**Background**

Municipal flood services need to clear underpasses, cellars and underground car parks where nobody should stand beside a pump. We want a radio-controlled tracked drainage robot with a diesel engine and a lobe pump. It arrives on a trailer and drives itself to the water.

**Goals**

- Pump at least 250 m³/h at 2.5 bar, with mud and solids up to 40 mm.
- Prime from 5 m below the pump, and clear a blockage by remote control.
- Run for 4 h on one filling of fuel.
- Travel at 2.5 km/h or more, climb 25° and wade 0.3 m.
- Build cost of no more than EUR 55,000 at 40 machines a year.

**Constraints**

- Installed power 45 kW at 2,200 rpm; electrical system 24 V.
- Within 2.6 m long, 1.65 m wide and 1.5 m high, hose connections included.
- No more than 2.2 t ready to work, and no more than 40 kPa on soft ground.
- Suction and delivery: DN200 grooved ends to AWWA C606, 219.1 mm outside. Each carries 500 N from a full hose.
- Outdoor use from -20 to 50 °C. Everything that holds water must drain against frost.
- An emergency stop on the machine and one on the remote. Either stop, or loss of radio, must halt travel, pump and engine.
- Wearing parts in the water must be replaceable without lifting the pump off.

The maker is a vehicle and pump builder with sheet-metal, welding, machining, assembly and paint shops. It buys from foundries, forges, gear cutters, rubber and plastics moulders, and hydraulic and electronics suppliers.

---

**What the water and the slope ask for**

I start with the pump. Two shafts 180 mm apart carry three-lobed rotors, with 239 mm of rotor on each shaft. The free area round a rotor is about 22,000 mm², so a turn moves a little over 10 litres. At 500 rpm that is about 310 m³/h before leakage, against the 250 asked. At 2.5 bar the shafts together need about 410 N m (0.25 MPa × 10.4 litres / 2π), or 22 kW in the water.

Ready to work, I expect 2.0 t. A 25° slope then pulls with 8.3 kN, and mud adds perhaps 2 kN.

**Getting 45 kW to three places**

A clutch and gearbox from engine to pump would waste less power. But they would fix the pump in line with the engine, and reversing it would need another gear. The tracks need an oil pump in any case. So I drive the water pump by oil too and lay it crosswise, where its 1.19 m with the motor fits within the 1.65 m allowed. Reversing it to spit out a rag is then one valve coil.

A 110 cc piston pump on the flywheel gives 242 l/min at 2,200 rpm. A 107 cc bent-axis motor takes 214 l/min at 2,000 rpm, and gears of 18 and 72 teeth bring that to 500 rpm. The motor is rated at 170 N m, so the rotors get 680 N m. A relief valve at 110 bar stalls the pump at about 4.2 bar of water, and I size the wet end for that. Travel and pumping take turns; the oil pump's power limiter protects the engine.

**A pump that opens from one end**

Bearings at both ends of the rotors would hold them more stiffly, but changing a rotor would mean dismantling a bearing. I overhang the rotors instead: four nuts free the front cover, and the rotors slide off over the track.

The price is deflection. At 2.5 bar each shaft carries 15 kN (0.25 MPa × 250 × 239 mm), centred 181 mm beyond its front bearing's back. On a 70 mm shaft I estimate 0.3 mm at the free end, and 0.5 mm at stall. The tip gap is therefore 0.7 mm. Bending at the 70 mm step reaches about 94 MPa at stall. The 80 mm seat's shoulder governs: 82 MPa, raised by its 1.2 mm radius to about 205 MPa, where tempered 42CrMo4 endures roughly 300 MPa. Taper roller bearings of 90 mm bore carry each shaft.

The pinion lies in line with the upper shaft and drives the lower one. Both the 18/72 pair and the two 45-tooth timing gears have 180 mm centres at module 4, so one centre distance serves the whole box. The gears are hobbed and case-hardened 16MnCr5.

Bearing housing, gear case and casing are sand-cast iron. At 40 a year a pattern pays and a die does not. The casing is two identical halves, each bored 120 mm deep, from one pattern. Wear plates of 450 HB steel, 7.5 mm thick, take the grit at the rotor ends. The rotors are iron cores coated with nitrile rubber. Twisted lobes would pulse less, but straight ones draw from a plain two-part mould, so I accept the pulsing.

Each port opens into a welded box with a gooseneck of bought DN200 elbows on top. The crest's lowest inside point is at 886 mm and the upper shaft at 830 mm, so the rotors stay wet when the hoses come off. That helps priming. A box cast in one piece would need another pattern and core; 6 mm plate needs neither. The box floor, taken as a clamped square 208 mm wide, sees about 155 MPa at stall, under S235's 235 MPa; weld fatigue from the pulsing is still to be worked out.

**Tracks and frame**

With 1,344 mm between first and last roller, 230 mm tracks press with 32 kPa. Tracks 180 mm wide would just exceed 40 kPa.

I buy final drives of 2,000 N m with built-in brakes. At the 172 mm pitch radius that is 11.6 kN a side, or 23 kN together against the 10 kN needed. Each brake holds 3,150 N m, 18 kN at the track, and the two share the slope's 8.3 kN. At 49 rpm, 15 teeth of 72 mm pitch give 3.2 km/h.

The front idler slides against a coil spring: 14.5 kN as fitted, 32.5 kN after 50 mm of recoil. A 6206 ball bearing stands only about 11 kN, so the idlers get NJ206 roller bearings of the same outer size, rated at about 36 kN static and loaded with 16 kN each. Grease behind the spring tensions the track; letting it out frees the idler to go back 40 mm. At the sprocket, 32.5 kN acts 82 mm from the frame plate, which puts under 8 kN on the worst of eight M12 screws. A 15 mm doubler backs the 12 mm plate there.

The frames are laser-cut and folded S235, joined by five 100 × 100 × 4 beams. A load of 5 kN on the middle of one beam gives 27 MPa. The deck's underside lies at 374 mm, above the wading depth. Rollers, axles and sprockets are C45.

**Tanks, hoses and stops**

The fuel tank is a rolled 2 mm shell of about 52 litres, held by straps. The 119 litre oil tank carries the batteries on its lid. The radiator stands on rubber buffers at the far end from the control cabinet, with the oil cooler behind it. The engine rocks on its rubber mounts, so its oil-pump hose runs in a loop of 150 mm radius. The travel hoses follow the deck, clear of the tracks.

The electronics sit in two folded 1.5 mm boxes with glands in their floors, both above 670 mm. The stop button's two contacts lie in series with the receiver's two-pole stop relay, which also falls off when the radio link is lost. One pair feeds the valve driver board, the other the engine's stop solenoid. Either stop, or loss of radio, therefore centres the valves, drops the brakes and stops the engine, whatever the board does.

**Assembly and service**

The chassis is welded and painted first. Recoil units, rollers and final drives go in, then the valve bank. The pump is built on the bench and lowered on, followed by its motor and goosenecks. Oil tank, engine, radiator, fuel tank, batteries and boxes follow, and the tracks are levered on last. With the track off, a roller drops out downward once its inboard bolt is loosened. Each stone guard has two bolts, and makes way for the sprocket.

**Check against the brief**

- Flow, 250 m³/h at 2.5 bar: about 310 swept; leakage to be tested.
- Solids of 40 mm: the hollows between lobes are 70 mm deep; to be tested.
- Priming from 5 m: to be tested.
- Clearing by remote: the pump motor reverses; to be tested with rags.
- Fuel for 4 h: about 5 h estimated at 34 kW; to be tested.
- Speed: met, 3.2 km/h against 2.5.
- Climbing 25°: met for drive and brakes; grip and tipping to be tested.
- Wading 0.3 m: met for deck and electrics, which stand above it. The cross beams' vents start at 285 mm, so some water can enter there, and with the vents alone 7 mm of it would stay and freeze. Each beam therefore has two 20 mm drain holes through its floor, 60 mm from either end, so that it empties whichever side the machine leans to. They also let water in a little sooner, from 274 mm.
- Power and voltage: met, 45 kW at 2,200 rpm and 24 V.
- Size: met, 2,330 × 1,470 × 1,320 mm within 2,600 × 1,650 × 1,500.
- Mass: not shown yet. I estimate 1.8 t dry and about 2.0 t filled, only 9% under 2.2 t; pieces and liquids must be summed, and the machine weighed.
- Ground pressure: met as an average, 32 kPa against 40; peaks under the rollers to be tested.
- Hose ends: met, grooved and 219.1 mm outside. On the front one, 500 N at 536 mm from the port face puts 1.4 kN on a row of two M10 bolts, and 4.2 bar adds about 3 kN; even a class 4.6 bolt yields only at 14 kN. On the far one the hose twists the flange with 200 N m, about 0.3 kN a bolt.
- Climate: drain plugs sit under both casing halves and both port boxes; cooling at 50 °C and starting at -20 °C to be tested.
- Stops: drawn as asked; to be tested.
- Wearing parts: met. Rotors and outer wear plate come out through the front; for the inner plate and the seals, goosenecks and casing halves come off too, while the pump stays on its feet.
- Cost: not costed, so EUR 55,000 isn't shown; it needs suppliers' quotes and shop hours. Straight lobes, one casing pattern, plate port boxes and bought drives serve it.

Three weak spots remain. The far hose mouth stands about 55 mm outside the track and can catch on a wall; it needs a guard bar, which isn't in the model yet. Rated pull in reverse loads the idler with 23 kN, so its spring gives about 24 mm; the drives' peak of 2,700 N m makes that 31 kN and 47 mm. Reversing up the 25° slope needs only 10 kN and leaves it still, so reverse travel must get a lower relief setting, for at most 7 kN a track. And the rotor gap depends on shaft stiffness: the 0.2 mm left at stall must also cover bearing play, run-out and the rubber's swelling. I must add these up before release, and want the gap measured under pressure.

design.py (build123d, millimetres) builds the pieces and their assembly, and ends with product, the parts list, where each made piece names the folder of its shop programs. Its other words: bodies: what moves as one, the first standing still; joins: how the copies of a body hold; joints: a tree, each at 0 in the pose drawn; stops: copies that meet at the end of a range; couples: gears, screws, belts and cables; rolls: how it runs on the floor; springs: their two ends; cables: drawn only; order: each copy with the way it comes from, and how far; show: about six seconds of the product at work; along: threaded on before the wire is fixed; yearly: how many are made in a year; spec: the ratings, loads, sizes and flows of such a product; drives: what moves each axis; tools: tool points with their payload; tolerances: datums, sizes and fits that matter, by piece. Part 1 of 6:

FILE: design.py
"""Tracked flood drainage robot: a diesel engine drives two rubber tracks and a lobe pump by oil."""

import math
from collections import namedtuple
from functools import cache

from build123d import *


RIGHT, LEFT, BACK, FRONT, UP, DOWN = (1, 0, 0), (-1, 0, 0), (0, 1, 0), (0, -1, 0), (0, 0, 1), (0, 0, -1)
SIDES = (-1, 1)
ADD, CUT = Mode.ADD, Mode.SUBTRACT
PITCH = {4: 0.7, 6: 1, 8: 1.25, 10: 1.5, 12: 1.75, 16: 2, 20: 2.5}  # ISO coarse threads
CLEAR = {4: 4.5, 6: 6.6, 8: 9, 10: 11, 12: 13.5, 16: 17.5, 20: 22}  # their clearance holes
HEXAGON = {6: (10, 4, 5.2), 8: (13, 5.3, 6.8), 10: (16, 6.4, 8.4), 12: (18, 7.5, 10.8), 16: (24, 10, 14.8), 20: (30, 12.5, 18)}  # flats, head, nut
PILOT, PILOT_SINK = 9, 20  # holes by which a piece is screwed to the mill's table, and the sinks for the heads
LEAD_IN, SNUG, TIGHT, PRESSED = 1, 0.01, 0.02, 0.04  # chamfers on seats; interference of a standing ring (k5), a turning one (m5, N7) and a taper cup
EDGE_BREAK, FINE_BREAK = 0.5, 0.3  # chamfers on cut edges that a hand meets; the finer one on thin sheet and at a coupling's groove

# Rubber track 230 x 72
TRACK_X, TRACK_W, TRACK_PITCH, TRACK_LINKS = 590, 230, 72, 68
CARCASS, LUG_H = 24, 20
LUG_FOOT = [(9, -25), (40, -25), (52, -19), (114, -19), (114, 19), (9, 19)]  # across, along
LUG_TOP = [(14, -18), (37, -18), (49, -11), (97, -11), (97, 11), (14, 11)]
GUIDE_H, GUIDE_IN, GUIDE_OUT = 20, 16, 36  # guide lugs inside the loop
TOOTH_HOLE = (28, 40)

# Wheels
SPROCKET_Y, SPROCKET_Z, SPROCKET_TEETH, SPROCKET_T = 2009, 322, 15, 20
SPROCKET_ROOT, SPROCKET_TIP, TOOTH_FOOT, TOOTH_TIP = 160, 179, 36, 17
IDLER_Y, IDLER_Z, IDLER_D, IDLER_RIM_W, IDLER_RIM_D = 100, 295, 292, 28, 252
IDLER_WEB, IDLER_HUB_D, IDLER_HOLE_D, IDLER_HOLE_R, IDLER_CORE = 14, 100, 36, 96, 53
ROLLER_D, ROLLER_WAIST, ROLLER_SPACING, FIRST_ROLLER_Y = 140, 84, 336, 363
ROLLER_YS = [FIRST_ROLLER_Y + k * ROLLER_SPACING for k in range(5)]
ROLLER_Z = LUG_H + CARCASS + ROLLER_D / 2
TOP_ROLLER_Y, TOP_ROLLER_D, TOP_ROLLER_WAIST = ROLLER_YS[2], 84, 42
WAIST_W = 2 * GUIDE_OUT + 4
Bearing = namedtuple("Bearing", "bore outside width")
Clip = namedtuple("Clip", "seat t groove slot wide")
Axle = namedtuple("Axle", "bearing clip seal hub span flats stubs screw shoulder")  # span: inside its fork; stubs: inboard and outboard
B6002, B6206, B6308 = Bearing(15, 32, 9), Bearing(30, 62, 16), Bearing(40, 90, 23)
NJ206, NJ206_RACE, NJ206_LIP = Bearing(30, 62, 16), 37.5, (41, 3)  # the idlers' roller bearings, which bear the recoil spring at its stop
CLIP_32, CLIP_62 = Clip(32, 1.2, 33.7, 1.3, 3.2), Clip(62, 2, 65, 2.15, 5.5)  # DIN 472
CLIP_40, CLIP_50 = Clip(40, 1.75, 37.5, 1.85, 4.4), Clip(50, 2, 47, 2.15, 5.1)  # DIN 471
SEAL_SET, AXLE_PLAY, SLOT_PLAY = 1, 1, 0.6  # from a hub's end to its seal; of an axle along itself in its fork, and of its flats in their slots
WHEEL_SEAL, TOP_SEAL, HUB_PLUG = Bearing(30, 62, 10), Bearing(15, 32, 7), (10, 8)  # rollers and idlers run in oil, top rollers in grease
WASHERS = {6: Bearing(6.4, 17, 3), 12: Bearing(13, 30, 6)}  # DIN 7349

# Track frame
FRAME_IN, FRAME_LONG, FRAME_LOW, FRAME_TOP = 82, 1790, 108, 372  # half the inside width first
OUTER_T, OUTER_BEND, INNER_T = 8, 10, 12
FRAME_FRONT = 40  # cut back by so much, to stay inside the track when the idler has recoiled
FRAME_NOSE, FRAME_CHIN, EAR_R, IDLER_SLOT = 215, 240, 30, (2 * GUIDE_OUT + 12, 325)
GREASE_Y, GREASE_WINDOW, GREASE_COVER, GREASE_BOLTS = 648, (76, 46), (90, 110, 3), 84
BULKHEAD_T, BULKHEAD_LOW, END_PLATE_LOW, END_PLATE_LAP = 15, 195, 140, 18
STONE_GUARD, STONE_GUARD_T, STONE_GUARD_Z = (44, 55), 6, 275  # behind the end plate, beside the sprocket: across and along
STONE_FOOT, STONE_BOLT_IN, STONE_BOLTS = 40, 24, 180  # it unbolts, so that the sprocket comes off
STONE_GUARD_X, END_PLATE_X, END_PLATE_Z = TRACK_X + FRAME_IN + END_PLATE_LAP - STONE_GUARD[0], TRACK_X + END_PLATE_LAP / 2, (FRAME_TOP + 8 + END_PLATE_LOW) / 2
RAIL = (12, 20, 310)  # yoke guides
LUG_T, LUG_R = 8, 16
ROLLER_AXLE = Axle(B6206, CLIP_62, WHEEL_SEAL, 130, 2 * FRAME_IN, 18, (10, 10), 12, 36)  # bearings and axles
IDLER_AXLE = Axle(NJ206, CLIP_62, WHEEL_SEAL, 120, 138, 18, (12, 12), None, 36)
TOP_AXLE = Axle(B6002, CLIP_32, TOP_SEAL, 120, 124, 10, (7, 10), 6, 18)
IDLER_PLUG_AT, AXLE_PIN, AXLE_PIN_AT = 21, (6, 36), -18.3

# Recoil spring and grease adjuster
ARM_T, ARM_H, ARM_NOSE, ARM_LONG, YOKE_T = 12, 60, 35, 172, 20
ROD_D, ROD_LONG, ROD_SPIGOT, ROD_STEP, ROD_WELL, RECOIL = 45, 228, 40, 100, 34, 50
SPRING_D, SPRING_WIRE, SPRING_FITTED, SPRING_FREE, SPRING_COILS = 134, 25, 350, 390, 8.5  # 14.5 kN as fitted, 32.5 kN at the stop
STUD_D, STUD_LONG, STUD_SET = 16, 270, 22  # its nut draws the spring up from its free length, and keeps the preload off the track
ADJUSTER_D, ADJUSTER_NOSE, ADJUSTER_SEAT, ADJUSTER_LONG, ADJUSTER_BORE, SPRING_SPIGOT = 68, 188, 24, 320, 100, (82, 30)
TAKE_UP = 40  # the grease in front of the ram: let it out, and the track comes off; 15 more make up for a stretched track
RAM_D, RAM_LONG, RAM_SPIGOT, RAM_CLIP = 45, 120, (16, 22), Bearing(12, 23, 1.3)  # DIN 6799
RAM_CUP, RAM_WIPER, GREASE_VALVE = Bearing(35, 45, 7), Bearing(45, 55, 7), (14, 12)
SPRING_Y = IDLER_Y + ARM_LONG
ADJUSTER_Y = SPRING_Y + SPRING_FITTED - ADJUSTER_NOSE
RAM_Y = ADJUSTER_Y + ADJUSTER_LONG - ADJUSTER_BORE + TAKE_UP
GUIDE_DEEP = SPRING_Y + ROD_LONG + RECOIL - ADJUSTER_Y

# Final drive
DRIVE_PILOT, DRIVE_CIRCLE, DRIVE_BACK, DRIVE_PLATE_R = 150, 176, 165, 118
HUB_D, HUB_CIRCLE, HUB_LONG, DRIVE_BOLTS = 180, 206, 182, 8
HUB_SEAT = FRAME_IN - SPROCKET_T / 2
DOUBLER_T, DOUBLER_R, DOUBLER_TOE = 15, 110, (1730, 140)  # leads the sprocket's pull into the last cross beam

# Deck
DECK_Z, DECK_T, DECK_HALF, DECK_FRONT, DECK_STEP, DECK_TAIL, DECK_END, APRON_Z = 380, 6, 470, -35, 1905, 325, 2200, 275
BEAM, BEAM_WALL, BEAM_YS, BEAM_VENT = 100, 4, (150, 620, 1060, 1490, 1840), 20
BEAM_DRAIN = (20, 60)  # holes through each beam's floor, below the vents: width, and distance from either end
BEAM_LONG = 2 * (TRACK_X - FRAME_IN - INNER_T)
PAD, PAD_T, CAP, CAP_T, DRAIN_OPENING = 80, 15, 40, 10, 80
SLIM_POST, TANK_POST, STOUT_POST = (30, 3), (40, 3), (60, 3)  # square tube and wall

# Lobe pump: its pieces lie along their own z, which is the product's x
PUMP_Y, PUMP_Z, SHAFTS = 620, 740, 180
UPPER, LOWER = (0, SHAFTS / 2), (0, -SHAFTS / 2)
LOBES, LOBE_AT, LOBE_R, LOBE_GAP, COAT, END_COAT = 3, 80, 45, 0.3, 8, 4  # rotors
CORE_WEB, CORE_HUB, BEAD = 48, 86, (3, 0.3)  # a rubber bead round each end of the hub keeps the water from shaft and key
MODULE, PINION_TEETH, WHEEL_TEETH, TIMING_TEETH, GEAR_W, BACKLASH = 4, 18, 72, 45, 40, 0.2  # gears
PAD_FACE, CASE_FLOOR, CASE_WALL, CASE_FLANGE, CASE_JOINT, HOUSING_END = -192, -140, 10, 18, 5, 153
SEAL_T, WEAR_T, CASING_LONG, COVER_T, END_PLAY = 39, 7.5, 120, 25, 0.5
WET_START = HOUSING_END + SEAL_T + WEAR_T
WET_END = WET_START + 2 * CASING_LONG
RISER_X = WET_START + CASING_LONG
ROTOR_LONG = CASING_LONG - END_PLAY
CASE_SHAPE = [(62, 212), (118, 165), (170, -40), (170, -160), (80, -260)]  # right half, from the top
CASE_LEDGE, CASE_PLUG_AT = [(94, 215), (94, 199)], (145, -50)  # a ledge along the gear case's top, and a plug beside the pinion
HOUSING_SHAPE = [(88, 240), (158, 180), (198, -36), (198, -171), (128, -252), (128, -345), (92, -345), (76, -290)]
HOUSING_FOOT, BOSS_D, CAST_BORE, FIXTURE_HOLES = -340, 170, 120, [(a, b) for a in (-110, 110) for b in (-120, 0)]
BOSS_WAIST_R = 20  # the hollows between the two shafts' bosses
OIL_WINDOW, OIL_GROOVE = 26, (16, 6)  # the sump's oil enters the lower boss by a window; a groove under each wet-side cup leads it back
FLANGE_LAP, CASE_PAD_D, CASE_BOSS_D, CASE_BORE, OIL_ROOM, DRAFT = 28, 184, 124, 80, 126, 1.5
CASE_BOLTS = [(s * a, b) for a, b in [(40, 227), (140, 140), (170, 20), (185, -120), (136, -220), (55, -275)] for s in SIDES]
CASE_DOWELS, DOWEL_D, DOWEL_DEEP = [(185, -70), (-155, 80)], 10, 17
CASE_DOWEL_HOLES = (DOWEL_D, DOWEL_D + 0.1)  # the first centres the gear case, the second clocks it
CASING_W, CASING_H, CASING_CORNER = 304, 456, 52
CHAMBER_D, DRAIN_RIB = 2 * (LOBE_AT + LOBE_R) + 0.8, (44, -240)  # the rib under the casing takes its drain plug
TIE_RODS = [(a, b) for a in (-102, 102) for b in (-192, 192)]
WET_DOWELS = [(s * 138, 105) for s in SIDES]
FOOT_BOLTS = [(a, x) for a in (-110, 110) for x in (35, 125)]
PUMP_PAD, SPOT_FACE, INPUT_STOP = (150, 330, 20), 1.5, 83
CAP_THREAD, CASE_THREAD, TIE_THREAD, FOOT_THREAD, PORT_THREAD, PLUG_THREAD = 20, 22, 30, 28, 16, 23  # depths
FILLER_X, LIFT_X, DRAIN_AT, LEVEL_AT = 62, 108, (0, -222), (0, -122)  # the oil covers the lower bearings' lowest rollers
WET_CORD, WET_GROOVE, WET_GROOVE_R = 3, (4, 2.3), 129.5  # an O-ring on each face of each wear plate
TAPER, CUP_W = Bearing(90, 140, 39), 32.5  # 33018
CONE_BACKS, CUP_STOP = (3, 138), 128
Seat = namedtuple("Seat", "d key_w key_h sunk hub")
GEAR_SEAT, ROTOR_SEAT = Seat(50, 14, 9, 5.5, 3.8), Seat(70, 20, 12, 7.5, 4.9)  # DIN 6885
COLLAR_D, COLLAR_END, SHOULDER_R, SHAFT_END, TIMING_X, WHEEL_HUB, LOCK_NUT = 100, 155, 1.2, 420, -54, (80, 15), (120, 16)
SLEEVE_SEAT, SLEEVE_STEP = 80, (186, 194)
WHEEL_X = TIMING_X - WHEEL_HUB[1] - GEAR_W
LOWER_KEY, UPPER_KEY, ROTOR_KEY, ROTOR_KEY_X = 90, 36, 180, 310  # the gears' keys have square ends, and bear over their whole length
LIP_SEAL, CARTRIDGE, CARTRIDGE_RIM, SLEEVE_D, WEAR_HOLE = Bearing(100, 140, 13), Bearing(100, 125, 35), (132, 5), 96, 98
ROTOR_SHIM = Bearing(83, 100, 1)  # 0.5 to 1.5 in steps of 0.1, chosen to centre the rotors between the wear plates
QUENCH_ROOM, QUENCH_LEVEL, QUENCH_PORT_AT = (160, 20), 140, 12  # 0.5 l of oil between the seals, vented, with a sight glass and a drain
WASHER_T, WASHER_SPIGOT, HEAD_POCKET, BONDED_SEAL = 7, 17, (60, 13), Bearing(16.7, 24, 1.5)
PINION_X, PINION_W, INPUT_SEATS, INPUT_END, INPUT_D = -112, 46, (-186, -143), -278, 38
INPUT_KEY, INPUT_KEY_X, INPUT_SEAL = (10, 8, 45, 5), -250, Bearing(40, 62, 7)  # key: wide, high, long, sunk
CAP_D, CAP_FLANGE, CAP_PILOT, CAP_CIRCLE, CAP_BOLTS = 180, 15, 110, 148, 6
PIPE_D, PIPE_WALL, RING_T = 219, 6, 15  # DN200, GB/T 8163
MOTOR_X, MOTOR_PLATE, MOTOR_PLATE_T, MOTOR_PILOT, MOTOR_CIRCLE = -420, 212, 25, 180, 224  # ISO 3019-2, 180 B4
MOTOR_Z = PUMP_Z + SHAFTS / 2
MOTOR_BEND, MOTOR_KNEE, PORT_PLATE_AT, PORT_PLATE, SAE_BOLTS = 40, -70, 163, (144, 150, 76), (57.2, 27.8)  # SAE J518, 1 inch
RING_X = PAD_FACE - CAP_FLANGE - RING_T
STAND_X, STAND_TOP, STAND_POST, STAND_PLATE, STAND_T, STAND_JOINT, STAND_BASE, STAND_BOLTS = -375, 700, (80, 4), 160, 10, 490, (150, 5), 116
SHIM_T = 2  # 1, 2 or 3, as the weldments need it
COUPLING_D, COUPLING_HUB, COUPLING_GAP = 105, 56, 28

# Goosenecks
WATER_BAR, STALL_BAR = 2.5, 4.2  # rated, and against a shut hose, where the oil's relief valve stalls the pump
RISER_OFFSET, RISER_TOP, RISER_LOW, PORT_T, PORT_FLANGE_T, GASKET_T = 290, 787, 593, 6, 12, 2
PORT_HALF, PORT_LOW, PORT_TOP, NECK_HALF, RISER_R = 68, -135, 35, 78, 110  # ports
PORT_FLANGE, PORT_FLANGE_AT, PORT_BOLT_X, PORT_BOLT_ZS = 240, -50, 103, (-150, -40, 45)
NECK_REACH = RISER_OFFSET - CASING_W / 2 - GASKET_T - PORT_FLANGE_T
SPIGOT_BAND, SPIGOT_SEAT, SPIGOT_GROOVE, SENSOR_AT = (224, 42), 19, (214.4, 11.9), (25, 742)  # AWWA C606, 8 inch
ELBOW_R, BEND_R, BEND_ANGLE, SPIGOT_LONG, SPIGOT_D = 203, 305, 22.5, 85, 219.1  # ASME B16.9 short and long radius

# Engine and cooling
ENGINE_AT, ENGINE_LONG, HEAD_TOP, INTAKE_Y = (-135, 1350, 620), 550, 400, 225
ENGINE_FEET = [(s * 215, y) for s in SIDES for y in (140, 490)]
MOUNT_D, MOUNT_H, FOOT_T = 75, 50, 15  # fuel tank, batteries and fan guard stand clear of the engine's rocking on them
FOOT_Z = DECK_Z + PAD_T + MOUNT_H - ENGINE_AT[2]
PULLEYS = [(0, 0, 70), (185, 170, 35), (0, 240, 55)]  # crank, alternator, fan: x, z, radius
BELT_Y, BELT_W, BELT_T, FAN_D, FAN_Y, FAN_HUB = 586, 13, 8, 420, 652, 40
OIL_PUMP_PILOT, OIL_PUMP_BOLTS, OIL_PUMP_SHAFT, SPLINE = 127, 114.5, 56, (14, 27, 31.2)  # SAE C, four bolts; teeth, root and tip
BELL_D, BELL_PILOT, BELL_CIRCLE, BELL_T = 404, 362, 381, 20  # SAE J617 no. 4
FLYWHEEL_Y, FLYWHEEL_PILOT, FLYWHEEL_CIRCLE, FLYWHEEL_FLANGE = 50, 241.3, 222.25, 10  # SAE J620, 7.5 inch
BELT_ROOM, BELT_GUARD_Y, SUMP_DRAIN = 14, (574, 607), (0, 350)
RADIATOR_Y, RADIATOR_W, RADIATOR_LOW, RADIATOR_TOP, RADIATOR_FEET = 2035, 530, 515, 1268, (-120, 120)
GUARD_PITCH, GUARD_WIRE, GUARD_HOLE_R, GUARD_BOLT_R = 13, 3, 44, 262  # fan guard
RADIATOR_SHOE, RADIATOR_SHOE_T, RADIATOR_BASE, RADIATOR_MIDDLE, COOLER_PORT = 60, 8, 150, 60, (-RADIATOR_W / 2, 125, 595)
Buffer = namedtuple("Buffer", "d high plate thread stud tapped bush")
FOOT_BUFFER, STAY_BUFFER, BUFFER_SKIN = Buffer(50, 30, 2.5, 10, 28, 9, 15.6), Buffer(30, 20, 2, 8, 20, 7, 12.48), 0.6
STAY_X, STAY_Z, STAY_W, STAY_T, STAY_BOLT_ZS, BRACKET_Y = -18, 650, 40, 6, (345, 380), -50  # the radiator's top stay
SIDE_SCREW_ZS = (75, 170, 385, 590)
CLEANER_AT, CLEANER_D, CLEANER_LONG, CLEANER_OUTLET = (-232, 1395, 1140), 190, 355, 292
SHELF_Z, SHELF_T, SHELF_BOLTS = 1036, 6, [(x, 1405) for x in (-105, 5)]
HEAD_BOLTS, EXHAUST_AT, EXHAUST_BOLTS = [(x, 345) for x in (-65, 65)], (165, 380, 390), 90

# Tanks, valve and batteries
FUEL_AT, FUEL_W, FUEL_H, FUEL_LONG, FUEL_R, FUEL_T = (-335, 745, 782), 380, 255, 575, 55, 2
NECK_D, NECK_WALL, NECK_LOW, NECK_TOP = 76, 3, 36, 92  # from the axis of the tank's corner
FILLER_AT, FILLER_WINDOW, NECK_THREAD, FUEL_PORTS = 255, 44, 16, [(20, 70), (40, 250)]
BOSS, BOSS_HOLE = (32, 12), 18  # weld boss M16 x 1.5, and the hole under it
STRAP_YS, STRAP_W, STRAP_T, STRAP_FOOT, STRAP_DRAW, BEARER = (870, 1190), 30, 2, 34, 2, (50, 12)
FUEL_POSTS = [(x, y) for x in (-448, -280) for y in STRAP_YS]
OIL_AT, OIL_W, OIL_LONG, OIL_H, OIL_T, OIL_PLATE_T = (300, 1455), 280, 780, 560, 3, 8  # oil tank, 119 l
OIL_FEET = [(x, s * (OIL_LONG / 2 + 18)) for x in (-105, 105) for s in SIDES]
OIL_PORT, OIL_BOSS, OIL_PORT_Y, OIL_PORT_Z, LEAK_PORT_AT, LEAK_PORT_Z = 64, (84, 22), -305, 70, (-255, 60), 380
FILTER_AT, FILTER_D, FILTER_BOLTS, BREATHER_AT, OIL_DRAIN_AT = (45, 295), 90, 124, (112, -90), (0, -200)
BAFFLE_Y, BAFFLE_H, HATCH_AT, HATCH, HATCH_RIM, HATCH_T, LID_NOSE = 20, 380, (-25, 20), (150, 230), 30, 5, 30
VALVE_AT, VALVE_PAD, VALVE_BOLTS, VALVE_SECTIONS = (-305, 1000), (280, 120, 15), (250, 80), (-55, 0, 55)
BATTERY, BATTERY_AT, BATTERY_GAP, POLE_STEP = (175, 207, 190), (228, 1172, 994), 0.4, (48, 12)  # EN 50342 L1
TRAY, TRAY_T, TRAY_LIP, TRAY_WALL, TRAY_BEARER = (351, 274), 3, 24, 170, (320, 30, 20)
TRAY_BOLT_X, BATTERY_R, HOLD_T, HOLD_R, HOLD_PLAY, HOLD_BOLT = 140, 4, 1.5, 12, 0.3, 123
HOLD_PAD, HOLD_GAP, ISOLATOR_AT = (180, 10), 7, (-113, 125)

# Control boxes: x across the door, y up, z out of the door frame
Case = namedtuple("Case", "w h deep door_low door_high lock")
BLUE, GREY = Case(360, 261, 192, 2, 237, (139, 118)), Case(300, 400, 134, 0, 400, (98, 177))
BLUE_AT, GREY_AT = (-476.5, 175, 707), (-52, 16.5, 675)
SKIN, DOOR_GAP, DOOR_FACE, RIM, HINGE_RIM, CAM_LAP = 1.5, 3.5, 16.5, 22, 46, 8
FOAM, FOAM_SQUEEZE, WINDOW_R = (10, 6), 2, 8  # seal, its squeeze, and the window's corner radius
VISOR = [(-42, 0), (20, -11), (20, -22)]  # out, down from the roof
HINGE_IN, HINGE_OUT, HINGE_FROM_END, DOOR_SWING = 7.5, 11, 50, 100
BUTT_D, BUTT_LONG, BUTT_WING, BUTT_FROM_END = 10, 50, 8, 44  # the blue door's hinges
ROOF_PLATE, ROOF_AT, ROOF_RIM = (150, 84), (0, -72), 20  # gland plate on the cabinet
STOP_AT, KEY_AT, DISPLAY_AT, DISPLAY, DISPLAY_BOLTS = (78, 166), (86, 66), (-35, 116), (106, 98), (90, 82)
PANEL_HOLE, LOCK_D, GLAND_D, STANDOFF_D, STANDOFF_H, ANTENNA_D = 22.3, 19, 20, 7.1, 10, 16  # IEC 60947-5-1 panel hole
BLUE_POSTS, BLUE_GLANDS = [(x, z) for x in (-55, 135) for z in (-56, -157)], [(-130, -70), (-130, -130), (60, -110)]
GREY_POST, GREY_PLATE, GREY_BOLTS = (0, -62), (120, 90), (96, 60)
GREY_GLANDS, ANTENNA_AT = [(x, -62) for x in (-120, -85, 85, 120)], (90, 360)
BOARD, BOARD_R, BOARD_AT = (170, 110, 1.6), 2, (0, 190)
BOARD_SCREWS = [(x, y) for x in (-79, 0, 79) for y in (-49, 49)]
SUPPLY_SOCKET, COIL_SOCKETS, RADIO_SOCKET, SENSOR_SOCKET = -58, (-25, 25), -25, 25
RECEIVER_AT, TERMINALS_AT, RELAYS_AT, EAR_SPAN = (0, 320), (0, 80), (-20, 130), 140

# Screws: thread and length
BOLTS = {"Roller bolt, thread lock": (12, 30), "Top roller bolt, thread lock": (6, 16), "Grease cover bolt, thread lock": (8, 12),
         "Rotor bolt, thread lock": (16, 55), "Pump bolt": (16, 50), "Stand bolt": (10, 25), "Motor bolt": (16, 45),
         "Port bolt, thread lock": (10, 25), "Engine bolt": (12, 30), "Oil pump bolt": (12, 40),
         "Flywheel bolt, thread lock": (8, 25), "Bell bolt": (10, 40), "Radiator bolt, thread lock": (10, 16), "Stay bolt, thread lock": (8, 12),
         "Hatch bolt, thread sealant": (8, 16), "Foot bolt, thread lock": (12, 20), "Shelf bolt, thread lock": (10, 20),
         "Cleaner bolt, thread lock": (8, 20), "Silencer bolt": (10, 25),
         "Strap bolt, thread lock": (8, 16), "Filter bolt, thread sealant": (8, 20), "Valve bolt": (10, 25), "Guard bolt, thread lock": (8, 12),
         "Tray bolt, thread lock": (8, 16), "Isolator bolt": (8, 12), "Box bolt, thread lock": (8, 12), "Stone guard bolt, thread lock": (8, 16)}
CAP_HEADS = {"Drive screw": (12, 40), "Sprocket screw": (12, 35), "Case screw": (12, 35), "Lantern screw": (12, 45), "Tail screw": (12, 35), "Port plate screw": (12, 30)}


# Geometry that several pieces share


def at(x, y, z, way=UP):
    """A place whose z points along way, and whose y points up if it can."""
    across = Vector(RIGHT) if abs(Vector(way).normalized().Z) > 0.999 else Vector(UP).cross(Vector(way))
    return Plane((x, y, z), across, way).location


def spot(place, x=0, y=0, z=0):
    return [round(v, 3) for v in (place * Pos(x, y, z)).position]


def heading(place, way=UP):
    return [round(v, 4) for v in (place * Pos(*way)).position - place.position]


def polar(r, angle):
    return r * math.cos(math.radians(angle)), r * math.sin(math.radians(angle))


def circle_of(d, count, start=0):
    return [polar(d / 2, start + 360 * k / count) for k in range(count)]


def corners(w, h, centre=(0, 0)):
    return [(centre[0] + a * w / 2, centre[1] + b * h / 2) for a in SIDES for b in SIDES]


def slope(height):
    return height * math.tan(math.radians(DRAFT))


def block(x0, x1, y0, y1, z0, z1, r=0, mode=ADD, place=Location()):
    solid = Solid.make_box(x1 - x0, y1 - y0, z1 - z0, Plane((x0, y0, z0)))
    add(place * (solid.fillet(r, solid.edges()) if r else solid), mode=mode)


def rod(d, start, end, r=0, mode=ADD):
    way = Vector(end) - Vector(start)
    solid = Solid.make_cylinder(d / 2, way.length, Plane(start, z_dir=way))
    add(solid.fillet(r, solid.edges().filter_by(GeomType.CIRCLE)) if r else solid, mode=mode)


def holes(d, spots, z0, z1, place=Location()):
    add([place * Solid.make_cylinder(d / 2, abs(z1 - z0), Plane((*p, min(z0, z1)))) for p in spots], mode=CUT)


def blind(d, spots, deep, place=Location(), drill=None):
    """Holes that go down from the plane z = 0 of place: d wide and deep long, then the drill's run-on and point."""
    drill = drill or d - PITCH[d]
    end = deep + (2 if drill > d - 0.5 else 3 * (d - drill))
    shape = spun((0, 0), (d, 0), (d, -deep), (drill, -deep), (drill, -end), (0, -end - 0.3 * drill))
    add([place * Pos(*p) * shape for p in spots], mode=CUT)


def spun(*points):
    """The solid that an outline of (diameter, z) sweeps about z."""
    return Solid.revolve(Face(Wire.make_polygon([(d / 2, 0, z) for d, z in points])), 360, Axis.Z)


def turn(*points, mode=ADD, place=Location()):
    add(place * spun(*points), mode=mode)


def hexagon(flats, z0, z1, mode=ADD):
    face = Face(Wire.make_polygon([(*p, z0) for p in circle_of(flats / math.cos(math.pi / 6), 6)]))
    add(Solid.extrude(face, (0, 0, z1 - z0)), mode=mode)


def pipe(d, points, r, mode=ADD):
    """A round bar along straight runs that bends of radius r join."""
    with BuildLine() as path:
        FilletPolyline(*points, radius=r)
    start = Plane(points[0], z_dir=Vector(points[1]) - Vector(points[0]))
    add(Solid.sweep(Face(Wire.make_circle(d / 2, start)), path.wire()), mode=mode)


def folded(points, t, r):
    """The section of a bent sheet: points follow one face, the metal lies on their left, r is each bend's inside radius."""
    points = [Vector(p) for p in points]
    ways = [(b - a).normalized() for a, b in zip(points, points[1:])]
    lefts = [Vector(-w.Y, w.X) for w in ways]
    radii = r if isinstance(r, tuple) else (r,) * len(points)
    edges = [Edge.make_line(points[k], points[k] + lefts[k] * t) for k in (0, -1)]
    for lift in (0, t):
        last = points[0] + lefts[0] * lift
        for k, corner in enumerate(points[1:-1]):
            hand = 1 if ways[k].cross(ways[k + 1]).Z > 0 else -1
            reach = radii[k] + t if hand > 0 else -radii[k]
            middle = (lefts[k] + lefts[k + 1]).normalized()
            centre = corner + middle * (reach / middle.dot(lefts[k]))
            arc = [centre - n * (reach - lift) for n in (lefts[k], middle, lefts[k + 1])]
            edges += [Edge.make_line(last, arc[0]), Edge.make_three_point_arc(*arc)]
            last = arc[2]
        edges.append(Edge.make_line(last, points[-1] + lefts[-1] * lift))
    return Face(Wire.combine(edges)[0])


def outline(half, grow=0, r=30):
    """A symmetric polygon from its right half, grown all round, with rounded corners."""
    points = [Vector(p) for p in half + [(-a, b) for a, b in half[::-1]]]
    outs = [(b - a).normalized().cross(Vector(DOWN)) for a, b in zip(points, points[1:] + points[:1])]
    with BuildSketch() as sketch:
        Polygon(*[p + (m + n) * (grow / (1 + m.dot(n))) for p, m, n in zip(points, outs[-1:] + outs, outs)][::-1], align=None)
        fillet(sketch.vertices(), r)
    return sketch.face()


def drafted(lower, z0, upper, z1):
    return Solid.make_loft([Pos(0, 0, z0) * lower.outer_wire(), Pos(0, 0, z1) * upper.outer_wire()], ruled=True)


def wrap_angles(wheels):
    """For a band that runs anticlockwise round wheels (a, b, radius): the outward direction of the run that leaves each."""
    pairs = zip(wheels, wheels[1:] + wheels[:1])
    return [math.degrees(math.atan2(q[1] - p[1], q[0] - p[0]) - math.acos((p[2] - q[2]) / math.dist(p[:2], q[:2]))) % 360 for p, q in pairs]


def band(wheels, t):
    """The section of that band, t thick."""
    angles, wires = wrap_angles(wheels), []
    for lift in (t, 0):
        arcs = []
        for (a, b, r), start, end in zip(wheels, angles[-1:] + angles, angles):
            sweep = (end - start) % 360
            arcs.append([Vector(a, b) + Vector(polar(r + lift, start + sweep * f)) for f in (0, 0.5, 1)])
        wires.append(Wire([e for p, q in zip(arcs, arcs[1:] + arcs[:1]) for e in (Edge.make_three_point_arc(*p), Edge.make_line(p[2], q[0]))]))
    return Face(wires[0], wires[1:])


def plate(w, h, t, r=4, drilled=()):
    """A rectangular plate on z = 0, with (diameter, spots) holes."""
    with BuildPart() as part:
        with BuildSketch():
            RectangleRounded(w, h, r)
        extrude(amount=t)
        for d, spots in drilled:
            holes(d, spots, 0, t)
    return part.part


def cut_edges(blank, t):
    """The square edges along both faces of a sheet t thick, but for those of its round holes."""
    normals = {}
    for face in blank.faces():
        for edge in face.edges():
            normals.setdefault(edge, []).append(face.normal_at(edge @ 0.5))
    return ShapeList(edge for edge, pair in normals.items() if abs(pair[0].dot(pair[-1])) < 0.01 and not edge.is_closed and abs(edge.length - t) > 0.01)


def edge_break(t):
    return EDGE_BREAK if t > SKIN else FINE_BREAK


def deburred(blank, t, edges=cut_edges):
    with BuildPart() as part:
        add(blank)
        chamfer(edges(part.part, t), edge_break(t))
    return part.part


def square_tube(side, wall, long):
    with BuildPart() as tube:
        with BuildSketch():
            RectangleRounded(side, side, 2 * wall)
            RectangleRounded(side - 2 * wall, side - 2 * wall, wall, mode=CUT)
        extrude(amount=long)
    return tube.part


def ring(bore, outside, long):
    with BuildPart() as part:
        turn((bore, 0), (outside, 0), (outside, long), (bore, long))
    return part.part


# Standard parts


@cache
def make_bolt(d, long):
    """ISO 4017."""
    flats, head, _ = HEXAGON[d]
    with BuildPart() as bolt:
        hexagon(flats, 0, head)
        turn((0, 0), (1.2 * flats, 0), (1.2 * flats, head - 0.06 * flats), (flats, head), (0, head), mode=Mode.INTERSECT)
        rod(d, (0, 0, -long), (0, 0, 0))
    return bolt.part


@cache
def make_cap_screw(d, long):
    """ISO 4762."""
    head, key = {10: (16, 8), 12: (18, 10)}[d]
    with BuildPart() as screw:
        turn((0, -long), (d, -long), (d, 0), (head, 0), (head, d - 1), (head - 2, d), (0, d))
        hexagon(key, d / 2, d, CUT)
    return screw.part


@cache
def make_pan_screw():
    """ISO 7045, M4 x 8."""
    with BuildPart() as screw:
        turn((0, -8), (4, -8), (4, 0), (8, 0), (8, 1.4), (5, 3.1), (0, 3.1))
        block(-2, 2, -0.5, 0.5, 1.5, 3.1, mode=CUT)
        block(-0.5, 0.5, -2, 2, 1.5, 3.1, mode=CUT)
    return screw.part


@cache
def make_nut(d, flats=None, high=None):
    """ISO 4032, or a thin panel nut."""
    with BuildPart() as nut:
        hexagon(flats or HEXAGON[d][0], 0, high or HEXAGON[d][2])
        Hole(d / 2)
    return nut.part


def make_recoil_nut():
    """ISO 7040, M16."""
    high = HEXAGON[STUD_D][2]
    with BuildPart() as nut:
        add(make_nut(STUD_D))
        turn((STUD_D, high), (22.6, high), (22.6, high + 3), (19.2, high + 4.8), (STUD_D, high + 4.8))
    return nut.part


def make_spring_pin():
    """ISO 8752, as it sits in its hole."""
    d, long = AXLE_PIN
    with BuildPart() as pin:
        turn((d - 2.4, -long), (d - 1, -long), (d, 1.2 - long), (d, -1.2), (d - 1, 0), (d - 2.4, 0))
        block(0, d, -0.3, 0.3, -long, 0, mode=CUT)
    return pin.part


def make_ram_clip():
    """Its mouth is on +y."""
    groove, outside, t = RAM_CLIP
    with BuildPart() as clip:
        with BuildSketch():
            Circle(outside / 2)
            Circle(groove / 2, mode=CUT)
            Polygon((-5.1, 0), (5.1, 0), (5.1, 12), (-5.1, 12), align=None, mode=CUT)
        extrude(amount=t)
    return clip.part


@cache
def make_pin(d, long):
    """A dowel or threaded rod, from z = 0."""
    with BuildPart() as pin:
        turn((0, 0), (d - 2, 0), (d, 1), (d, long - 1), (d - 2, long), (0, long))
    return pin.part


@cache
def make_threaded_rod(d, long):
    with BuildPart() as part:
        rod(d, (0, 0, -long), (0, 0, 0))
    return part.part


@cache
def make_race(bearing, inner):
    """The inner ring carries the balls, drawn as a band; the smallest bearing has plain rings."""
    d, outside, w = bearing
    middle, balls = d + 0.3 * (outside - d), 0.3 * (outside - d) * (bearing != B6002)
    play = 0 if inner else 0.1
    band = [(middle, w / 3 - play / 2), (middle + balls, w / 3 - play / 2), (middle + balls, 2 * w / 3 + play / 2), (middle, 2 * w / 3 + play / 2)] if balls else []
    with BuildPart() as race:
        turn((d if inner else outside, w), (d if inner else outside, 0), *[(a + 2 * play, z) for a, z in [(middle, 0), *band, (middle, w)]])
    return race.part


def make_lipped_race(inner):
    """NJ 206: the outer ring carries the rollers, drawn as a band; side thrust goes to the inner ring's lip, at z = 0."""
    (d, outside, w), (lip, lip_t) = NJ206, NJ206_LIP
    seat, play = (d, 0) if inner else (outside, 0.05)
    with BuildPart() as race:
        turn((seat, w), (seat, 0), (lip + play, 0), (lip + play, lip_t + play), (NJ206_RACE + play, lip_t + play), (NJ206_RACE + play, w))
    return race.part


@cache
def make_circlip(clip):
    way = 1 if clip.groove < clip.seat else -1
    with BuildPart() as part:
        with BuildSketch():
            Circle(max(clip.groove / 2, clip.groove / 2 + way * clip.wide))
            Circle(min(clip.groove / 2, clip.groove / 2 + way * clip.wide), mode=CUT)
            Rectangle(0.13 * clip.seat, clip.seat, align=(Align.CENTER, Align.MAX), mode=CUT)
            with Locations(*[polar(clip.groove / 2 + way * clip.wide / 2, a) for a in (252, 288)]):
                Circle(clip.wide / 5, mode=CUT)
        extrude(amount=clip.t)
    return part.part


@cache
def make_key(w, h, long, ends=SlotOverall):
    """DIN 6885 A, or B if ends is Rectangle."""
    with BuildPart() as key:
        with BuildSketch():
            ends(long, w)
        extrude(amount=h)
    return key.part


@cache
def make_lip_seal(seal):
    """DIN 3760 type A; its open side is +z."""
    d, outside, w = seal
    with BuildPart() as part:
        turn((d + 2, 0), (outside, 0), (outside, w), (outside - 4, w), (outside - 4, 2), (d + 5, 2), (d + 5, w - 1), (d, w - 1), (d, w - 3))
    return part.part


def make_cassette_seal():
    """Its lips run on a sleeve of its own, behind a labyrinth."""
    d, outside, w = WHEEL_SEAL
    with BuildPart() as seal:
        turn((d, 0), (outside - 2, 0), (outside, 1), (outside, w), (outside - 8, w), (outside - 8, w - 2), (outside - 10, w - 2), (outside - 10, w), (d, w))
    return seal.part


def make_cup_seal(lip=0.8):
    """Its lips face the grease, at z = 0; they are drawn free, and groove and bore close them by a seventh."""
    d, outside, w = RAM_CUP
    with BuildPart() as seal:
        turn((d - lip, 0), (d + 3, 0), (d + 5, w / 2), (outside - 3, 0), (outside + lip, 0), (outside + lip, 2), (outside - 0.6, w), (d, w), (d - lip, 2))
    return seal.part


def make_wiper():
    d, outside, w = RAM_WIPER
    with BuildPart() as wiper:
        turn((d + 1, 0), (outside, 0), (outside, w), (d + 4, w), (d + 1, w + 3), (d - 0.1, w + 3), (d + 1, w - 2))
    return wiper.part


def make_hub_plug():
    """DIN 906, flush with z = 0."""
    d, long = HUB_PLUG
    with BuildPart() as plug:
        rod(d, (0, 0, -long), (0, 0, 0))
        hexagon(5, -4, 0, CUT)
    return plug.part


def make_eye_bolt():
    with BuildPart() as eye:
        turn((0, -20), (16, -20), (16, 0), (35, 0), (35, 5), (8, 12), (0, 12))
        with Locations(at(0, 0, 30.5, FRONT)):
            Torus(24.5, 7)
    return eye.part


def make_grease_valve():
    """One turn back lifts it off its seat, and the grease leaves sideways by the slot in its thread."""
    d, long = GREASE_VALVE
    with BuildPart() as valve:
        turn((0, -long), (d, -long), (d, 0), (9, 0), (9, 11), (5, 11), (5, 14), (6.5, 15.5), (4, 18.5), (0, 18.5))
        hexagon(19, 0, 8)
        block(-1, 1, -d, 1.5 - d / 2, -long, -2, mode=CUT)
    return valve.part


@cache
def make_plug(d, collar, flats, long):
    """Its seal lies in the collar."""
    with BuildPart() as plug:
        turn((0, -long), (d, -long), (d, 0), (collar, 0), (collar, 4), (0, 4))
        hexagon(flats, 4, 4 + max(flats / 2.5, 6))
    return plug.part


def make_taper_plug():
    """DIN 909, M16 x 1.5."""
    with BuildPart() as plug:
        rod(16, (0, 0, -10), (0, 0, 1))
        hexagon(10, 1, 7)
    return plug.part


def make_vent_plug(d, collar, flats, long):
    with BuildPart() as plug:
        add(make_plug(d, collar, flats, long))
        turn((0, 10), (d - 8, 10), (d - 8, 16), (d + 3, 16), (d + 3, 26), (d - 1, 29), (0, 29))
    return plug.part


# Tracks

TRACK_WHEELS = [(SPROCKET_Y, SPROCKET_Z, SPROCKET_ROOT), (IDLER_Y, IDLER_Z, IDLER_D / 2), (ROLLER_YS[0], ROLLER_Z, ROLLER_D / 2), (ROLLER_YS[-1], ROLLER_Z, ROLLER_D / 2)]
TRACK_ANGLES = wrap_angles(TRACK_WHEELS)
TOP_RUN = polar(1, TRACK_ANGLES[0])
TOP_ROLLER_Z = IDLER_Z + ((IDLER_D - TOP_ROLLER_D) / 2 - TOP_RUN[0] * (TOP_ROLLER_Y - IDLER_Y)) / TOP_RUN[1]


def track_place(links):
    """The place on the loop's inside so many pitches on from where it meets the sprocket: x across, y along, z outward."""
    cord, runs = CARCASS / 2, []
    for k, (y, z, r) in enumerate(TRACK_WHEELS):
        following = TRACK_WHEELS[(k + 1) % len(TRACK_WHEELS)]
        sweep = (TRACK_ANGLES[k] - TRACK_ANGLES[k - 1]) % 360
        runs.append((math.radians(sweep) * (r + cord), y, z, r, TRACK_ANGLES[k - 1], sweep))
        runs.append((math.sqrt(math.dist((y, z), following[:2]) ** 2 - (r - following[2]) ** 2), y, z, r, TRACK_ANGLES[k], 0))
    left = links / TRACK_LINKS * sum(run[0] for run in runs)
    for long, y, z, r, start, sweep in runs:
        if left < long:
            return Pos(0, y, z) * Rot(start + sweep * left / long - 90, 0, 0) * Pos(0, 0 if sweep else -left, r)
        left -= long


def make_track():
    def stump(foot, z0, top, z1, side):
        return Solid.make_loft([Wire.make_polygon([(side * x, y, z) for x, y in shape]) for shape, z in ((foot, z0), (top, z1))], ruled=True)

    guide_foot = [(GUIDE_IN, -15), (GUIDE_OUT, -15), (GUIDE_OUT, 15), (GUIDE_IN, 15)]
    guide_top = [(GUIDE_IN + 2, -8), (GUIDE_OUT - 3, -8), (GUIDE_OUT - 3, 8), (GUIDE_IN + 2, 8)]
    lugs = {s: stump(LUG_FOOT, CARCASS - 4, LUG_TOP, CARCASS + LUG_H, s) for s in SIDES}
    guides = [stump(guide_foot, 2, guide_top, -GUIDE_H, s) for s in SIDES]
    hole = Solid.make_box(*TOOTH_HOLE, CARCASS + 1.5, Plane((-TOOTH_HOLE[0] / 2, -TOOTH_HOLE[1] / 2, -5)))
    with BuildPart() as track:
        extrude(Plane.YZ * band(TRACK_WHEELS, CARCASS), TRACK_W / 2, both=True)
        add([track_place(k + 0.5 + s / 4) * lugs[s] for k in range(TRACK_LINKS) for s in SIDES], clean=False)
        add([track_place(k + 0.5) * guide for k in range(TRACK_LINKS) for guide in guides], clean=False)
        add([track_place(k) * hole for k in range(TRACK_LINKS)], mode=CUT, clean=False)  # between the steel links
        add(Solid.make_box(2 * TRACK_W, 3 * SPROCKET_Y, 10, Plane((-TRACK_W, -SPROCKET_Y, -10))), mode=CUT, clean=False)  # the lugs flatten on the floor
    return track.part


def make_sprocket():
    root = math.sqrt(SPROCKET_ROOT ** 2 - TOOTH_FOOT ** 2 / 4)
    with BuildPart() as sprocket:
        with BuildSketch() as tooth:
            Polygon((root - 8, -TOOTH_FOOT / 2), (root, -TOOTH_FOOT / 2), (SPROCKET_TIP, -TOOTH_TIP / 2), (SPROCKET_TIP, TOOTH_TIP / 2), (root, TOOTH_FOOT / 2),
                    (root - 8, TOOTH_FOOT / 2), align=None)
            fillet(tooth.vertices().group_by(Axis.X)[-1], 5)
            add([Rot(0, 0, 360 * k / SPROCKET_TEETH) * tooth.face() for k in range(1, SPROCKET_TEETH)])
            Circle(SPROCKET_ROOT)
            fillet([v for v in tooth.vertices() if Vector(v).length < SPROCKET_ROOT + 0.1], 2)
            Circle(HUB_D / 2 + 0.3, mode=CUT)
        extrude(amount=SPROCKET_T)
        holes(CLEAR[12], circle_of(HUB_CIRCLE, DRIVE_BOLTS), 0, SPROCKET_T)
    return sprocket.part


def bearing_end(axle):
    """From a wheel's middle to its bearing's outer face; a circlip and a seal stand beyond it."""
    return axle.hub / 2 - SEAL_SET - axle.seal.width - 4


def wheel_bore(axle):
    """One bore for both bearings and both seals, with a circlip groove and a lead-in at each end."""
    d, clip, end, edge = axle.bearing.outside - TIGHT, axle.clip, axle.hub / 2, bearing_end(axle)
    half = [(d, edge), (clip.groove, edge), (clip.groove, edge + clip.slot), (d, edge + clip.slot), (d, end - LEAD_IN), (d + 2 * LEAD_IN, end), (0, end)]
    turn(*[(w, -z) for w, z in half[::-1]], *half, mode=CUT)


ROLLER_PLUG, IDLER_PLUG = at(0, ROLLER_WAIST / 2, 0, BACK), at(0, IDLER_HUB_D / 2 + slope(IDLER_AXLE.hub / 2 - IDLER_PLUG_AT), IDLER_PLUG_AT, BACK)


def oil_hole(place, wall):
    holes(HUB_PLUG[0], [(0, 0)], -wall - 1, 1, place)


def roller(axle, d, waist):
    half = [(waist, WAIST_W / 2), (d, WAIST_W / 2), (d, axle.hub / 2 - 2), (d - 4, axle.hub / 2), (0, axle.hub / 2)]
    with BuildPart() as part:
        turn(*[(w, -z) for w, z in half[::-1]], *half)
        wheel_bore(axle)
    return part.part


def make_roller():
    with BuildPart() as part:
        add(roller(ROLLER_AXLE, ROLLER_D, ROLLER_WAIST))
        oil_hole(ROLLER_PLUG, (ROLLER_WAIST - B6206.outside) / 2)
    return part.part


def make_top_roller():
    return roller(TOP_AXLE, TOP_ROLLER_D, TOP_ROLLER_WAIST)


def idler_casting(stock=0):
    hub, rim, web = IDLER_AXLE.hub / 2 + stock, IDLER_RIM_W / 2 + stock, IDLER_WEB / 2
    half = [(IDLER_D + 2 * stock, rim), (IDLER_RIM_D + 2 * slope(stock), rim), (IDLER_RIM_D - 2 * slope(IDLER_RIM_W / 2 - web), web),
            (IDLER_HUB_D + 2 * slope(IDLER_AXLE.hub / 2 - web), web), (IDLER_HUB_D - 2 * slope(stock), hub), (0, hub)]
    parting = [(IDLER_D + 2 * stock + 2 * slope(rim), 0)] if stock else []
    with BuildPart() as idler:
        turn(*[(w, -z) for w, z in half[::-1]], *parting, *half)
        fillet([e for e in idler.edges().filter_by(GeomType.CIRCLE) if abs(abs(e.arc_center.Z) - web) < 0.01], 5)
        for x, y in circle_of(2 * IDLER_HOLE_R, 3, 95):
            turn((0, -rim), (IDLER_HOLE_D + 2 * slope(rim), -rim), (IDLER_HOLE_D, 0), (IDLER_HOLE_D + 2 * slope(rim), rim), (0, rim), mode=CUT, place=Pos(x, y))
        turn((0, -hub), (IDLER_CORE + 2 * slope(hub), -hub), (IDLER_CORE, 0), (IDLER_CORE + 2 * slope(hub), hub), (0, hub), mode=CUT)
    return idler.part


def make_idler():
    with BuildPart() as idler:
        add(idler_casting())
        wheel_bore(IDLER_AXLE)
        oil_hole(IDLER_PLUG, (IDLER_HUB_D - NJ206.outside) / 2 + 1)
    return idler.part


def bearing_z(axle):
    return bearing_end(axle) - axle.bearing.width


def axle_thread(axle):
    return 2 * axle.screw + 4


def axle_shoulder(axle):
    return (axle.span - AXLE_PLAY) / 2


def wheel_axle(axle):
    """Each end has two flats, which slide into a slot of the fork and keep the axle from turning; +z is outboard."""
    d, shoulder = axle.bearing.bore + SNUG, axle_shoulder(axle)
    with BuildPart() as part:
        for s, stub in zip(SIDES, axle.stubs):
            end, place = shoulder + stub, at(0, 0, 0, (0, 0, s))
            turn((0, 0), (axle.shoulder, 0), (axle.shoulder, bearing_z(axle)), (d, bearing_z(axle)), (d, end - LEAD_IN), (d - LEAD_IN, end), (0, end), place=place)
            for side in SIDES:
                block(*sorted((side * axle.flats / 2, side * d)), -d, d, shoulder, end, mode=CUT, place=place)
            if axle.screw:
                blind(axle.screw, [(0, 0)], axle_thread(axle), place * Pos(0, 0, end))
    return part.part


def axle_slot(axle, long):
    """The axle lies on the origin, against the slot's end; the slot runs down to a flared mouth."""
    half, r = (axle.flats + SLOT_PLAY) / 2, (axle.bearing.bore + SLOT_PLAY) / 2
    with BuildSketch() as slot:
        with Locations((0, -SLOT_PLAY / 2)):
            Circle(r)
        Rectangle(2 * half, 4 * r, mode=Mode.INTERSECT)
        Polygon((half, 0), (-half, 0), (-half, 8 - long), (-half - 4, -long - 2), (half + 4, -long - 2), (half, 8 - long), align=None)
    return slot.face()


def make_roller_axle():
    return wheel_axle(ROLLER_AXLE)


def make_top_axle():
    return wheel_axle(TOP_AXLE)


def make_idler_axle():
    return wheel_axle(IDLER_AXLE)


def frame_side():
    with BuildSketch() as side:
        Polygon((FRAME_FRONT, FRAME_NOSE), (FRAME_CHIN, FRAME_LOW), (FRAME_LONG, FRAME_LOW), (FRAME_LONG, FRAME_TOP), (FRAME_FRONT, FRAME_TOP), align=None)
        with Locations(*[(y, ROLLER_Z) for y in ROLLER_YS]):
            Circle(EAR_R)
    return side.face()


def slotted(frame_plate, plane):
    """With a slot for each roller's axle; their edges stay square, as they bear it."""
    with BuildPart() as part:
        add(frame_plate)
        with BuildSketch(plane):
            with Locations(*[(y, ROLLER_Z) for y in ROLLER_YS]):
                add(axle_slot(ROLLER_AXLE, EAR_R))
        extrude(amount=TRACK_W / 2, both=True, mode=CUT)
    return part.part


GREASE_SCREWS = [(GREASE_Y, IDLER_Z + s * GREASE_BOLTS / 2) for s in SIDES]


def outer_plate(s):
    """The side and top of a track frame, about the track's middle plane; s is the side that it faces."""
    out = FRAME_IN + OUTER_T
    path = [(s * out, 0), (s * out, FRAME_TOP), (-s * FRAME_IN, FRAME_TOP)][::s]
    with BuildPart() as part:
        extrude(Plane.XZ * folded(path, OUTER_T, OUTER_BEND), FRAME_LONG, dir=BACK)
        extrude(Plane.YZ * frame_side(), out + 1, both=True, mode=Mode.INTERSECT)
        with BuildSketch(Plane.XY.offset(FRAME_TOP)):
            SlotOverall(2 * IDLER_SLOT[1], IDLER_SLOT[0], rotation=90)
        extrude(amount=-OUTER_T, mode=CUT)
        with BuildSketch(Plane.YZ):
            with Locations((GREASE_Y, IDLER_Z)):
                RectangleRounded(*GREASE_WINDOW, 12)
            with Locations(*GREASE_SCREWS):
                Circle(4)
        extrude(amount=s * out, mode=CUT)
    return part.part


def outer_plate_edges(blank, t):
    """All but the lower edge of the idler's slot, which lies inside the frame."""
    def in_slot(edge):
        x, y, z = edge.center()
        return abs(z - FRAME_TOP + t) < 0.01 and abs(x) < IDLER_SLOT[0] / 2 + 1 and y < IDLER_SLOT[1] + 1

    return [edge for edge in cut_edges(blank, t) if not in_slot(edge)]


def make_near_outer_plate():
    return slotted(deburred(outer_plate(-1), OUTER_T, outer_plate_edges), Plane.YZ)

def make_far_outer_plate():
    return slotted(deburred(outer_plate(1), OUTER_T, outer_plate_edges), Plane.YZ)


DRIVE_SCREWS = circle_of(DRIVE_CIRCLE, DRIVE_BOLTS, 22.5)


def inner_plate_blank():
    centre = Vector(SPROCKET_Y, SPROCKET_Z)
    with BuildPart() as part:
        with BuildSketch():
            add(frame_side())
            Polygon((FRAME_LONG, FRAME_LOW), centre + Vector(polar(DRIVE_PLATE_R, -67)), centre + Vector(polar(DRIVE_PLATE_R, 105)), (FRAME_LONG, FRAME_TOP), align=None)
            with Locations(centre):
                Circle(DRIVE_PLATE_R)
                Circle(DRIVE_PILOT / 2 + 0.3, mode=CUT)
        extrude(amount=INNER_T)
        holes(CLEAR[12], [(SPROCKET_Y + y, SPROCKET_Z + z) for y, z in DRIVE_SCREWS], 0, INNER_T)
        holes(BEAM_VENT, [(y, IDLER_Z) for y in BEAM_YS], 0, INNER_T)
    return part.part


def make_inner_plate():
    return slotted(deburred(inner_plate_blank(), INNER_T), Plane.XY)


def doubler_blank():
    """Lies on the inner plate, and butts on the last cross beam from behind and from below."""
    centre, (toe, low), beam_back, beam_top = Vector(SPROCKET_Y, SPROCKET_Z), DOUBLER_TOE, BEAM_YS[-1] + BEAM / 2, DECK_Z - DECK_T
    with BuildPart() as part:
        with BuildSketch():
            Polygon((toe, low), (BEAM_YS[-1], low), centre + Vector(polar(DOUBLER_R, -69)), centre + Vector(polar(DOUBLER_R, 123)), (beam_back, beam_top),
                    (beam_back, beam_top - BEAM), (toe, beam_top - BEAM), align=None)
            with Locations(centre):
                Circle(DOUBLER_R)
                Circle(DRIVE_PILOT / 2 + 1, mode=CUT)
        extrude(amount=DOUBLER_T)
        holes(CLEAR[12], [(SPROCKET_Y + y, SPROCKET_Z + z) for y, z in DRIVE_SCREWS], 0, DOUBLER_T)
    return part.part


def make_doubler():
    return deburred(doubler_blank(), DOUBLER_T)


def make_bulkhead():
    """Takes the adjuster's thrust; its origin is the ram's axis."""
    top, half = FRAME_TOP - OUTER_T - IDLER_Z, FRAME_IN
    with BuildPart() as part:
        with BuildSketch():
            Polygon((-half, BULKHEAD_LOW - IDLER_Z), (half, BULKHEAD_LOW - IDLER_Z), (half, top - 12), (half - 12, top), (12 - half, top), (-half, top - 12), align=None)
            Circle(RAM_SPIGOT[0] / 2 + 0.3, mode=CUT)
        extrude(amount=BULKHEAD_T)
    return part.part


STONE_SCREWS = [(-STONE_BOLT_IN, s * STONE_BOLTS / 2) for s in SIDES]


def make_end_plate():
    """x points outboard."""
    spots = [(STONE_GUARD_X + x - END_PLATE_X, STONE_GUARD_Z + z - END_PLATE_Z) for x, z in STONE_SCREWS]
    return plate(2 * FRAME_IN + END_PLATE_LAP, 2 * (END_PLATE_Z - END_PLATE_LOW), BULKHEAD_T, drilled=[(8, spots)])


def make_stone_guard():
    """Its foot lies on z = 0; x points outboard."""
    (across, along), t = STONE_GUARD, STONE_GUARD_T
    with BuildPart() as guard:
        extrude(Plane.XZ * folded([(across, along), (0, along), (0, t), (-STONE_FOOT, t)], t, t), STONE_GUARD_Z - END_PLATE_LOW - 15, both=True)
        holes(CLEAR[8], STONE_SCREWS, 0, t)
    return guard.part


def make_rail():
    with BuildPart() as rail:
        Box(*RAIL, align=(Align.CENTER, Align.CENTER, Align.MIN))
    return rail.part


def make_roller_lug():
    foot = FRAME_TOP - TOP_ROLLER_Z
    with BuildPart() as lug:
        with BuildSketch():
            Polygon((-2 * LUG_R, foot), (2 * LUG_R, foot), polar(LUG_R, 20), polar(LUG_R, 160), align=None)
            Circle(LUG_R)
            add(axle_slot(TOP_AXLE, LUG_R), rotation=180, mode=CUT)
        extrude(amount=LUG_T)
    return lug.part


def make_grease_cover():
    return plate(*GREASE_COVER, r=20, drilled=[(CLEAR[8], [(0, s * GREASE_BOLTS / 2) for s in SIDES])])


AXLE_PIN_PLACE = at(AXLE_PIN_AT, ARM_H / 2, ARM_T / 2, BACK)


def make_yoke_arm():
    """The track's pull holds the axle in the slot; a pin keeps it there while the track is off."""
    with BuildPart() as arm:
        with BuildSketch() as side:
            Polygon((-ARM_NOSE, -ARM_H / 2), (ARM_LONG, -ARM_H / 2), (ARM_LONG, ARM_H / 2), (-ARM_NOSE, ARM_H / 2), align=None)
            fillet(side.vertices(), 4)
            add(axle_slot(IDLER_AXLE, ARM_NOSE), rotation=-90, mode=CUT)
        extrude(amount=ARM_T)
        holes(AXLE_PIN[0], [(0, 0)], -ARM_H / 2, 0, AXLE_PIN_PLACE)
    return arm.part


def make_yoke_plate():
    return plate(IDLER_AXLE.span, SPRING_D, YOKE_T, drilled=[(ROD_SPIGOT + 0.5, [(0, 0)])])
